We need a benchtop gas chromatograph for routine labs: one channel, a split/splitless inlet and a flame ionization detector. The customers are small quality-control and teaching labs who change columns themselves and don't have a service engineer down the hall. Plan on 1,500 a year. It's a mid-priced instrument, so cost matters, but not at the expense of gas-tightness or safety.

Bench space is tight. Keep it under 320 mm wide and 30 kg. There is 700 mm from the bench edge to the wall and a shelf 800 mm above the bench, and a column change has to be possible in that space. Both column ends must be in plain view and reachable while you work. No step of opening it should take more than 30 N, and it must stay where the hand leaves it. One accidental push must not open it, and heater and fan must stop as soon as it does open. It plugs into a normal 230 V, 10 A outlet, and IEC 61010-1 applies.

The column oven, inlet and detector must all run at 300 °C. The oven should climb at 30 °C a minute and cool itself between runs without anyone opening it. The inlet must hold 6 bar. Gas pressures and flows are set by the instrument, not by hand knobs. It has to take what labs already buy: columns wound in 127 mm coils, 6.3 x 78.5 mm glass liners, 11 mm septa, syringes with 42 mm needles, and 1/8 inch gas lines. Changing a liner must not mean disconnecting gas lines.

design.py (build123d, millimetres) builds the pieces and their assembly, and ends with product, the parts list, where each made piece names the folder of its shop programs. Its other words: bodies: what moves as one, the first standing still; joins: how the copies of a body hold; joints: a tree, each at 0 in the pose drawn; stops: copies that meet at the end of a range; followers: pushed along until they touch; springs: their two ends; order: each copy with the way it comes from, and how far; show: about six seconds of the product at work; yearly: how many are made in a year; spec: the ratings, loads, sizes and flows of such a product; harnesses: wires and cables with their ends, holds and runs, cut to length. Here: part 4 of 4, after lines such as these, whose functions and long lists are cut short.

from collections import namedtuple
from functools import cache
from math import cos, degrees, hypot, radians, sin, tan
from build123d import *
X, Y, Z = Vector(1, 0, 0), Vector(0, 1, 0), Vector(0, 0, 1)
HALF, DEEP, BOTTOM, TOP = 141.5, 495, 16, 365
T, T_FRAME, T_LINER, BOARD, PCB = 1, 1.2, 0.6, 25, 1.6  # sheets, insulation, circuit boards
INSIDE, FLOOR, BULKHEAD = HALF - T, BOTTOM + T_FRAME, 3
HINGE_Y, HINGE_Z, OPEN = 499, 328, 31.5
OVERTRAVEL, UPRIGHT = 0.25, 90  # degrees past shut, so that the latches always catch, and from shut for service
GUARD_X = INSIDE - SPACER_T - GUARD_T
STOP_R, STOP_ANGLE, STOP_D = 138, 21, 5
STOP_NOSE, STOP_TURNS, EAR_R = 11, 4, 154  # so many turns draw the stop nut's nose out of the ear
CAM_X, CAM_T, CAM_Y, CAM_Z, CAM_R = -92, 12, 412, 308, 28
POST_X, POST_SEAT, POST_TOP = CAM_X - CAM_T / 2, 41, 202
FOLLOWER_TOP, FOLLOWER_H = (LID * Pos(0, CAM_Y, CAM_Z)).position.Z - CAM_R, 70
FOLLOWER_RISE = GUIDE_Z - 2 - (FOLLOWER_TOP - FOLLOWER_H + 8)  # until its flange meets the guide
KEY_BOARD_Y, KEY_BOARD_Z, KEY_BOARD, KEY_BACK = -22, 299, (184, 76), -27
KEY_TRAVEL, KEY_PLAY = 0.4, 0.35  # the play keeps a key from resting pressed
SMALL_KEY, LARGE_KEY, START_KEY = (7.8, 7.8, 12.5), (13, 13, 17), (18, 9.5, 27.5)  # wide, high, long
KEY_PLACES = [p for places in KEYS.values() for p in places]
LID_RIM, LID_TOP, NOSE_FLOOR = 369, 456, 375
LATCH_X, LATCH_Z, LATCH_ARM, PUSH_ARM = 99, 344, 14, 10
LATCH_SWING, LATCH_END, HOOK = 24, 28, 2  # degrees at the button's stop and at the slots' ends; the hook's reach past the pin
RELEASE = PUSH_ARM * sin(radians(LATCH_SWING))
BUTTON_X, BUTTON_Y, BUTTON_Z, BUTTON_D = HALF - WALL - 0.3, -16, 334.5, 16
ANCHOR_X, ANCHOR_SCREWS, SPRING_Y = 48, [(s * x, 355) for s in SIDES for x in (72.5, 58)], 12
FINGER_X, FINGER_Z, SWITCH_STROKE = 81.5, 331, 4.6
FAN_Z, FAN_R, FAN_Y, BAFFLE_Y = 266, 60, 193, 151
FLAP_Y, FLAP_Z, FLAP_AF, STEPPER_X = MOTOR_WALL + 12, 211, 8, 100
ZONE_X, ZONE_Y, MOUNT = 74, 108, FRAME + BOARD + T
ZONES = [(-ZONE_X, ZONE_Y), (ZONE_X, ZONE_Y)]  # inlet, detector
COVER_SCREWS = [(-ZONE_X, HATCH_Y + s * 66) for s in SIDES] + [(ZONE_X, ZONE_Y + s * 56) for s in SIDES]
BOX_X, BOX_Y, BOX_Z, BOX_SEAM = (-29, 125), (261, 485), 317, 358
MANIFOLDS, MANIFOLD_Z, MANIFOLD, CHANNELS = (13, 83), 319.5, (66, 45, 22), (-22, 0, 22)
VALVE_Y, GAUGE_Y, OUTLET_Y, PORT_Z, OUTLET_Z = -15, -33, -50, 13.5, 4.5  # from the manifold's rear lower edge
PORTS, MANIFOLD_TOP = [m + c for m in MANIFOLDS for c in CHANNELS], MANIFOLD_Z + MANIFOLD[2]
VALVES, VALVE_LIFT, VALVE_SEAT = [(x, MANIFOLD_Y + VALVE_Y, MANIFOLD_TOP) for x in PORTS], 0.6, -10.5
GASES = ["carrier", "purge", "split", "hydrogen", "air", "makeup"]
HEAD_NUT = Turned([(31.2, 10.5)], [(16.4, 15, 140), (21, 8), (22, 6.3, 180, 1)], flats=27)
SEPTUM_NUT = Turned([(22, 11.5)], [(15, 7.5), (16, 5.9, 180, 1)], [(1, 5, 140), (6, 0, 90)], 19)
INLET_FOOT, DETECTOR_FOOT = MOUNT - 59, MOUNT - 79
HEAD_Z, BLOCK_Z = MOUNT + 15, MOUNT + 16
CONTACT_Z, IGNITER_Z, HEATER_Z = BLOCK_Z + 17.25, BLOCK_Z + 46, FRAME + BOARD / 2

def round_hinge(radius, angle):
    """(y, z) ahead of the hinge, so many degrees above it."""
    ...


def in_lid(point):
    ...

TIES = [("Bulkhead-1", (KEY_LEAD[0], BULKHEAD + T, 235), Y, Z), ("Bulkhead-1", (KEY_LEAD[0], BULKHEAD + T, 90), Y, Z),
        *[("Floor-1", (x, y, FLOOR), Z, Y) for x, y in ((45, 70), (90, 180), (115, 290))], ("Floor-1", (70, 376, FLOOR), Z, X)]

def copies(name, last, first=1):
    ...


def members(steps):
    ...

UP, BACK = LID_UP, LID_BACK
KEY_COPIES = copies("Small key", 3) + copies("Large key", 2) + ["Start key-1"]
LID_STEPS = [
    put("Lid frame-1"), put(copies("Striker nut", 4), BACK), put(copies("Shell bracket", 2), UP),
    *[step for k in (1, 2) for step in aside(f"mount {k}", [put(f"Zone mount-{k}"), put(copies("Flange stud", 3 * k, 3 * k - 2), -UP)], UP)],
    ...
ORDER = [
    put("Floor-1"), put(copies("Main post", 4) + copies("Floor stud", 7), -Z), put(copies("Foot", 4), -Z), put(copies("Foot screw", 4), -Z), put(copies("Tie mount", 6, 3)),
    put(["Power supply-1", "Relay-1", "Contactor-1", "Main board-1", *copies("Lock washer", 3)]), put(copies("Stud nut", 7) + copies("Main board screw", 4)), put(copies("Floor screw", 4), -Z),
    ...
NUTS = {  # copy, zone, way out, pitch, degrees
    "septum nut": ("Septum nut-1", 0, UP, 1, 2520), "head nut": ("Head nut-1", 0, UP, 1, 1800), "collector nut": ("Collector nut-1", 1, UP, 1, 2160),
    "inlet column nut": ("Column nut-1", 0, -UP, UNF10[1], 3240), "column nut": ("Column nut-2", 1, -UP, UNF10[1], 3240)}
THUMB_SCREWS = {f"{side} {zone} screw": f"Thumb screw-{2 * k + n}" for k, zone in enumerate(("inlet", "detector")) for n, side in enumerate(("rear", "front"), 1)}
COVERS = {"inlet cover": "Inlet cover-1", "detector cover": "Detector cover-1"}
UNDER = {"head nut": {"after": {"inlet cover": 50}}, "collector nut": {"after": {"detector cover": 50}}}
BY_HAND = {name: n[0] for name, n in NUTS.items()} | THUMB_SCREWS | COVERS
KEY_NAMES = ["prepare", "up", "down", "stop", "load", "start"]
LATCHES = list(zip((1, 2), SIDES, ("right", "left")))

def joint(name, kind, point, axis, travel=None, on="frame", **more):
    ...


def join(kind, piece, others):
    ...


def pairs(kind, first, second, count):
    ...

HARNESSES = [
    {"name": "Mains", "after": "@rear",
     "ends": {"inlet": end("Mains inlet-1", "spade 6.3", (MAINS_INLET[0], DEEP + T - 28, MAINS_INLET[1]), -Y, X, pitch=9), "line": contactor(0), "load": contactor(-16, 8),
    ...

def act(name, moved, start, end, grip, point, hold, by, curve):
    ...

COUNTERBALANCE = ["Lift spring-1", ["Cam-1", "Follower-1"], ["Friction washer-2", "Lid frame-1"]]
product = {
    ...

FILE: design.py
    "bodies": {
        "frame": ["Floor-1"], "lid": [name for name in members(LID_STEPS) if name not in [*BY_HAND.values(), *copies("Needle", 6)]],
        **{name: [copy] for name, copy in BY_HAND.items()}, "stop nut": ["Stop nut-1"], **{f"{gas} valve": [f"Needle-{k}"] for k, gas in enumerate(GASES, 1)},
        "follower": ["Follower-1", "Follower rod-1"], "interlock": ["Switch plunger-1"], "fan": ["Fan-1", "Fan hub-1", "Hub screw-1", "Motor shaft-1"],
        "flaps": ["Flap shaft-1", "Flap journal-1", "Shaft screw-1", "Stepper shaft-1", *copies("Flap", 2), *copies("Flap screw", 4)],
        **{f"{side} button": [f"Release button-{k}"] for k, _, side in LATCHES}, **{f"{side} latch": [f"Rocker-{k}", f"Rocker hub-{k}", f"Latch pin-{k}", f"Push pin-{k}"] for k, _, side in LATCHES},
        **{name: [key, f"Key plunger-{k}"] for k, (name, key) in enumerate(zip(KEY_NAMES, KEY_COPIES), 1)}},
    "joins": [
        ["Basket ring-2", "Hanger-1", "rests"], ["Trap clip-1", "Vent trap-1", "clamp"], ["Mains inlet-1", "Inlet boot-1", "press"], ["Boot tie-1", "Inlet boot-1", "tie"],
        # TIG seams and spot welds
        *join("weld", "Casing-1", ["Casing floor-1", "Motor wall-1"]), *join("weld", "Motor wall-1", ["Duct-1", "Stepper bracket-1"]), *join("weld", "Oven wall-1", ["Oven floor-1", "Oven back-1", "Deck-1"]),
        ["Fan-1", "Fan hub-1", "weld"], ["Post-1", "Post bracket-1", "weld"], ["Inlet cup-1", "Cup ears-1", "weld"], ["Cam stay-1", "Box pan-1", "weld"],
        *join("weld", "Lid frame-1", [*copies("Shell bracket", 2), *copies("Zone mount", 2), "Cam carrier-1", "Cam rib-1", "Box hood-1"]), ["Cam carrier-1", "Cam rib-1", "weld"],
        ["Rear panel-1", "Heat shield-1", "weld"], *join("weld", "Bulkhead-1", copies("Button stop", 2)),
        *join("weld", "Basket band-1", copies("Basket ring", 2) + copies("Basket bar", 12)),
        # Flanges and the gas tubes' hot ends are silver brazed by torch (solder); compression ferrules hold the cold ends (crimp)
        ["Inlet shell-1", "Split tube-1", "solder"], *join("solder", "Inlet head-1", ["Carrier tube-1", "Purge tube-1"]), *join("solder", "Detector base-1", ["Hydrogen tube-1", "Air tube-1", "Makeup tube-1"]),
        ["Inlet shell-1", "Zone flange-1", "solder"], ["Detector base-1", "Zone flange-2", "solder"], *join("crimp", "Vent trap-1", ["Split tube-1", "Vent tube-1"]),
        *[[f"{gas.title()} tube-1".replace("Split", "Vent"), f"Union-{k}", "crimp"] for k, gas in enumerate(GASES, 1)], *pairs("crimp", "Riser", "Union", 6), *pairs("crimp", "Riser", "Elbow", 6),
        *join("solder", "Key board-1", [*copies("Key switch", 6), "Display-1"]), *join("solder", "Lid board-1", copies("Valve", 6) + copies("Pressure sensor", 6)),
        # Posts, studs and nuts in sheet are self-clinching
        *join("press", "Floor-1", copies("Main post", 4) + copies("Floor stud", 7)), *join("press", "Motor wall-1", [*copies("Motor stud", 3), "Oven earth stud-1", "Sensor nut-1"]), *join("press", "Oven back-1", copies("Baffle post", 4)),
        *join("press", "Lid frame-1", copies("Roof post", 5) + copies("Striker nut", 4)), *join("press", "Box pan-1", copies("Lid board post", 4)), ["Follower-1", "Follower rod-1", "press"], ["Flap shaft-1", "Flap journal-1", "press"],
        *pairs("press", "Rocker", "Latch pin", 2), *pairs("press", "Rocker", "Push pin", 2), *pairs("press", "Guard", "Hinge bush", 2), *pairs("press", "Rocker", "Rocker hub", 2),
        *join("press", "Zone mount-1", copies("Flange stud", 3)), *join("press", "Zone mount-2", copies("Flange stud", 6, 4)),
        ["Bulkhead-1", "Grommet-1", "snap"], ["Box pan-1", "Grommet-2", "snap"], *join("snap", "Heat shield-1", copies("Shield tie mount", 4)),
        # Furnace cement holds the gasket, thread locker the stop pins, and tape the display and the tie mounts
        ["Roof-1", "Gasket-1", "glue"], ["Key board-1", "Display-1", "glue"], *join("glue", "Fascia-1", ["Lens-1", *copies("Light pipe", 2)]),
        *[[on, f"Tie mount-{k}", "glue"] for k, (on, *_) in enumerate(TIES, 1)], *join("glue", "Lid frame-1", copies("Lid tie mount", 5)), *pairs("glue", "Guard", "Stop pin", 2)],
    "joints": [
        # The stop nut ends the lid's working swing at 0. Backed off, it lets the lid swing upright for service; run in again, it locks it there
        joint("lid", "hinge", (0, HINGE_Y, HINGE_Z), X, [OPEN - UPRIGHT, OPEN + OVERTRAVEL], holds_by=["Friction washer-2", "Lid frame-1"],
              after={"stop nut": 360 * STOP_TURNS, **{f"{side} button": RELEASE for *_, side in LATCHES}}),
        joint("stop nut", "screw", (-GUARD_X, *round_hinge(STOP_R, STOP_ANGLE)), X, [0, 4320], pitch=0.8, comes_out=True),
        joint("follower", "slide", (POST_X, CAM_Y, POST_TOP), -Z, [-FOLLOWER_RISE, FOLLOWER_TOP - CAM_Z + CAM_R + 0.5]),
        joint("interlock", "slide", (FINGER_X, -1, FINGER_Z), -Z, [0, SWITCH_STROKE]),
        joint("fan", "hinge", (0, FAN_Y, FAN_Z), Y),
        joint("flaps", "hinge", (0, FLAP_Y, FLAP_Z), X, [0, 90], holds_by=["Stepper-1", "Stepper shaft-1"]),
        *[joint(f"{side} button", "slide", (s * HALF, BUTTON_Y, BUTTON_Z), -s * X, [0, RELEASE]) for _, s, side in LATCHES],
        *[joint(f"{side} latch", "hinge", (s * LATCH_X, BULKHEAD, LATCH_Z), s * Y, [0, LATCH_END]) for _, s, side in LATCHES],
        *[joint(name, "slide", (x, KEY_BACK, z), Y, [-KEY_PLAY, KEY_TRAVEL]) for name, (x, z) in zip(KEY_NAMES, KEY_PLACES)],
        *[joint(f"{gas} valve", "slide", in_lid(p), UP, [0, VALVE_LIFT], "lid", holds_by=[f"Valve-{k}", f"Needle-{k}"]) for k, (gas, p) in enumerate(zip(GASES, VALVES), 1)],
        *[joint(name, "screw", in_lid((*ZONES[zone], MOUNT)), way, [0, turns], "lid", pitch=pitch, comes_out=True, **UNDER.get(name, {})) for name, (_, zone, way, pitch, turns) in NUTS.items()],
        *[joint(name, "screw", in_lid((*p, LID_TOP)), UP, [0, 3600], "lid", pitch=0.5, comes_out=True) for name, p in zip(THUMB_SCREWS, COVER_SCREWS)],
        *[joint(name, "slide", in_lid((*p, LID_TOP)), UP, [0, 50], "lid", loose=True, after={screw: 3600 for screw in THUMB_SCREWS if name.split()[0] in screw}) for name, p in zip(COVERS, ZONES)]],
    "stops": [
        *[{"joint": "lid", "at": end, "between": ["Lid frame-1", "Stop pin-1"]} for end in (OPEN - UPRIGHT, OPEN + OVERTRAVEL)],
        {"joint": "follower", "at": -FOLLOWER_RISE, "between": ["Follower-1", "Follower guide-1"]}, {"joint": "stop nut", "at": 0, "between": ["Stop nut-1", "Guard-2"]},
        {"joint": "flaps", "at": 0, "between": ["Flap-1", "Motor wall-1"]}, {"joint": "flaps", "at": 90, "between": ["Flap-2", "Flap stop-1"]},
        *[{"joint": f"{side} button", "at": 0, "between": [f"Release button-{k}", "Fascia-1"]} for k, _, side in LATCHES],
        *[{"joint": f"{side} button", "at": RELEASE, "between": [f"Release button-{k}", f"Button stop-{k}"]} for k, _, side in LATCHES],
        *[{"joint": f"{side} latch", "at": LATCH_END, "between": [f"Push pin-{k}", "Bulkhead-1"]} for k, _, side in LATCHES],
        *[{"joint": name, "at": -KEY_PLAY, "between": [key, "Fascia-1"]} for name, key in zip(KEY_NAMES, KEY_COPIES)],
        *[{"joint": name, "at": KEY_TRAVEL, "between": [f"Key plunger-{k}", f"Key switch-{k}"]} for k, name in enumerate(KEY_NAMES, 1)]],
    "followers": [
        {"joint": "follower", "between": ["Follower-1", "Cam-1"], "toward": -1}, {"joint": "interlock", "between": ["Switch plunger-1", "Striker-1"], "toward": -1},
        *[{"joint": f"{side} latch", "between": [f"Push pin-{k}", f"Release button-{k}"], "toward": -1} for k, _, side in LATCHES]],
    "springs": [
        {"copy": "Lift spring-1", "from": ["frame", (POST_X, CAM_Y, POST_SEAT)], "to": ["follower", (POST_X, CAM_Y, FOLLOWER_TOP - FOLLOWER_H)]},
        *[{"copy": f"Latch spring-{k}", "from": ["frame", (s * (ANCHOR_X + T), SPRING_Y, LATCH_Z + LATCH_ARM)], "to": [f"{side} latch", (s * (LATCH_X - 2), SPRING_Y, LATCH_Z + LATCH_ARM)]} for k, s, side in LATCHES]],
    "order": ORDER, "harnesses": HARNESSES,
    "show": [
        {"move": {"right button": RELEASE, "left button": RELEASE}, "seconds": 0.3}, {"move": {"lid": OPEN}, "seconds": 1.5}, {"move": {"right button": 0, "left button": 0}, "seconds": 0.3},
        {"move": {"start": KEY_TRAVEL}, "seconds": 0.2}, {"light": True, "seconds": 0.4}, {"move": {"start": 0, "fan": 1440, "flaps": 90}, "seconds": 1.5, "steady": True},
        {"move": {"right button": RELEASE, "left button": RELEASE, "flaps": 0}, "seconds": 0.4}, {"move": {"lid": 0}, "seconds": 1.5}],
    "spec": {
        "grams": 25000, "volts": 230, "watts": 1500, "bar": 6.9, "range_c": [5, 350], "hot": {"Oven heater-1": 600, "Zone heater-1": 350, "Zone heater-2": 350},
        "wetted": ["Liner-1", "Inlet shell-1", "Inlet head-1", *copies("Base seal", 2), *copies("Ferrule", 2), "Detector base-1", "Jet-1", "Collector-1", "Castle-1", "Split tube-1", "Vent trap-1", "Manifold-1"], "meets": ["ethanol", "hexane"],
        "loads": [{"in": name, "bar": 6.9} for name in ("Inlet shell-1", "Manifold-1", "Manifold-2")],
        "flows": [{"of": gas, "bar": bar, "in": in_lid((PORTS[k], BOX_Y[1] + 15, MANIFOLD_Z + PORT_Z)), "out": in_lid(out), "open": {f"{GASES[k]} valve": VALVE_LIFT}, "shut": {f"{GASES[k]} valve": 0}}
                  for gas, bar, k, out in (("helium", 6.9, 0, (*ZONES[0], INLET_FOOT - 15)), ("hydrogen", 3, 3, (*ZONES[1], IGNITER_Z)), ("air", 5, 4, (*ZONES[1], IGNITER_Z)))],
        "work": [{"drive": "right button", "by": "finger", "out": "right latch", "travel": LATCH_SWING}],

        "acts": [
            # Both buttons are pushed together; the cups come off before the column nuts are turned with a 1/4 inch spanner
            act("lid latch", "right button", 0, RELEASE, "Release button-1", (HALF + 2.5, BUTTON_Y, BUTTON_Z), "Fascia-1", ["Latch spring-1", ["Push pin-1", "Release button-1"]], [[0, 17], [1.4, 20], [1.8, 11], [RELEASE, 14]]),
            act("lid open", "lid", OPEN, 0, "Nose-1", in_lid((110, -33, LID_RIM)), "Floor-1", COUNTERBALANCE, [[OPEN, 8], [30, 2], [15, 1.5], [0, 1.5]]),
            act("column fitting nut", "column nut", 0, NUTS["column nut"][4], "Column nut-2", in_lid((ZONE_X + 3.2, ZONE_Y, DETECTOR_FOOT - 15.5)), "Nose-1",
                [["Column nut-2", "Ferrule-2"], "graphite ferrule crushed on the column"], [[0, 300], [90, 20], [NUTS["column nut"][4], 5]]),
            act("lid close", "lid", 0, OPEN, "Nose-1", in_lid((0, -20, LID_TOP)), "Floor-1", COUNTERBALANCE + ["hollow braid of the bought gasket, squeezed 3 mm"], [[0, 9], [15, 8], [29, 9], [31, 12], [OPEN, 65]]),
            act("septum fitting nut", "septum nut", 0, NUTS["septum nut"][4], "Septum nut-1", in_lid((-ZONE_X, ZONE_Y - SEPTUM_NUT.flats / 2, HEAD_Z + 23)), "Lid shell-1", [["Septum nut-1", "Septum-1"]], [[0, 200], [250, 10], [NUTS["septum nut"][4], 5]]),
            {"act": "inject through the septum", "mate": "10 ul syringe with a 0.63 x 42 needle", "hold": "Septum nut-1", "by": ["silicone septum pierced by the needle"], "curve": [[0, 0], [3, 5], [5, 2], [38, 2]], "source": "worked"},
            act("key press", "start", 0, KEY_TRAVEL, "Start key-1", (0, KEY_BACK - START_KEY[2], KEY_PLACES[5][1]), "Fascia-1", ["snap dome of the bought switch"], [[0, 1], [0.25, 2.5], [0.3, 1.5], [KEY_TRAVEL, 3]]),
            act("liner fitting nut", "head nut", 0, NUTS["head nut"][4], "Head nut-1", in_lid((-ZONE_X, ZONE_Y - HEAD_NUT.flats / 2, HEAD_Z + 2)), "Lid shell-1",
                [["Head nut-1", "Inlet head-1"]], [[0, 500], [110, 20], [NUTS["head nut"][4], 5]]),
            act("collector fitting nut", "collector nut", 0, NUTS["collector nut"][4], "Collector nut-1", in_lid((ZONE_X + 14, ZONE_Y, BLOCK_Z + 30)), "Lid shell-1",
                [["Collector nut-1", "Castle-1"]], [[0, 300], [30, 10], [NUTS["collector nut"][4], 5]]),
            act("cover thumb screw", "front inlet screw", 0, 3600, "Thumb screw-2", in_lid(Vector(*COVER_SCREWS[1], LID_TOP + 7) + X * 6), "Lid shell-1",
                [["Thumb screw-2", "Inlet cover-1"]], [[0, 100], [20, 3], [3600, 2]])]}}
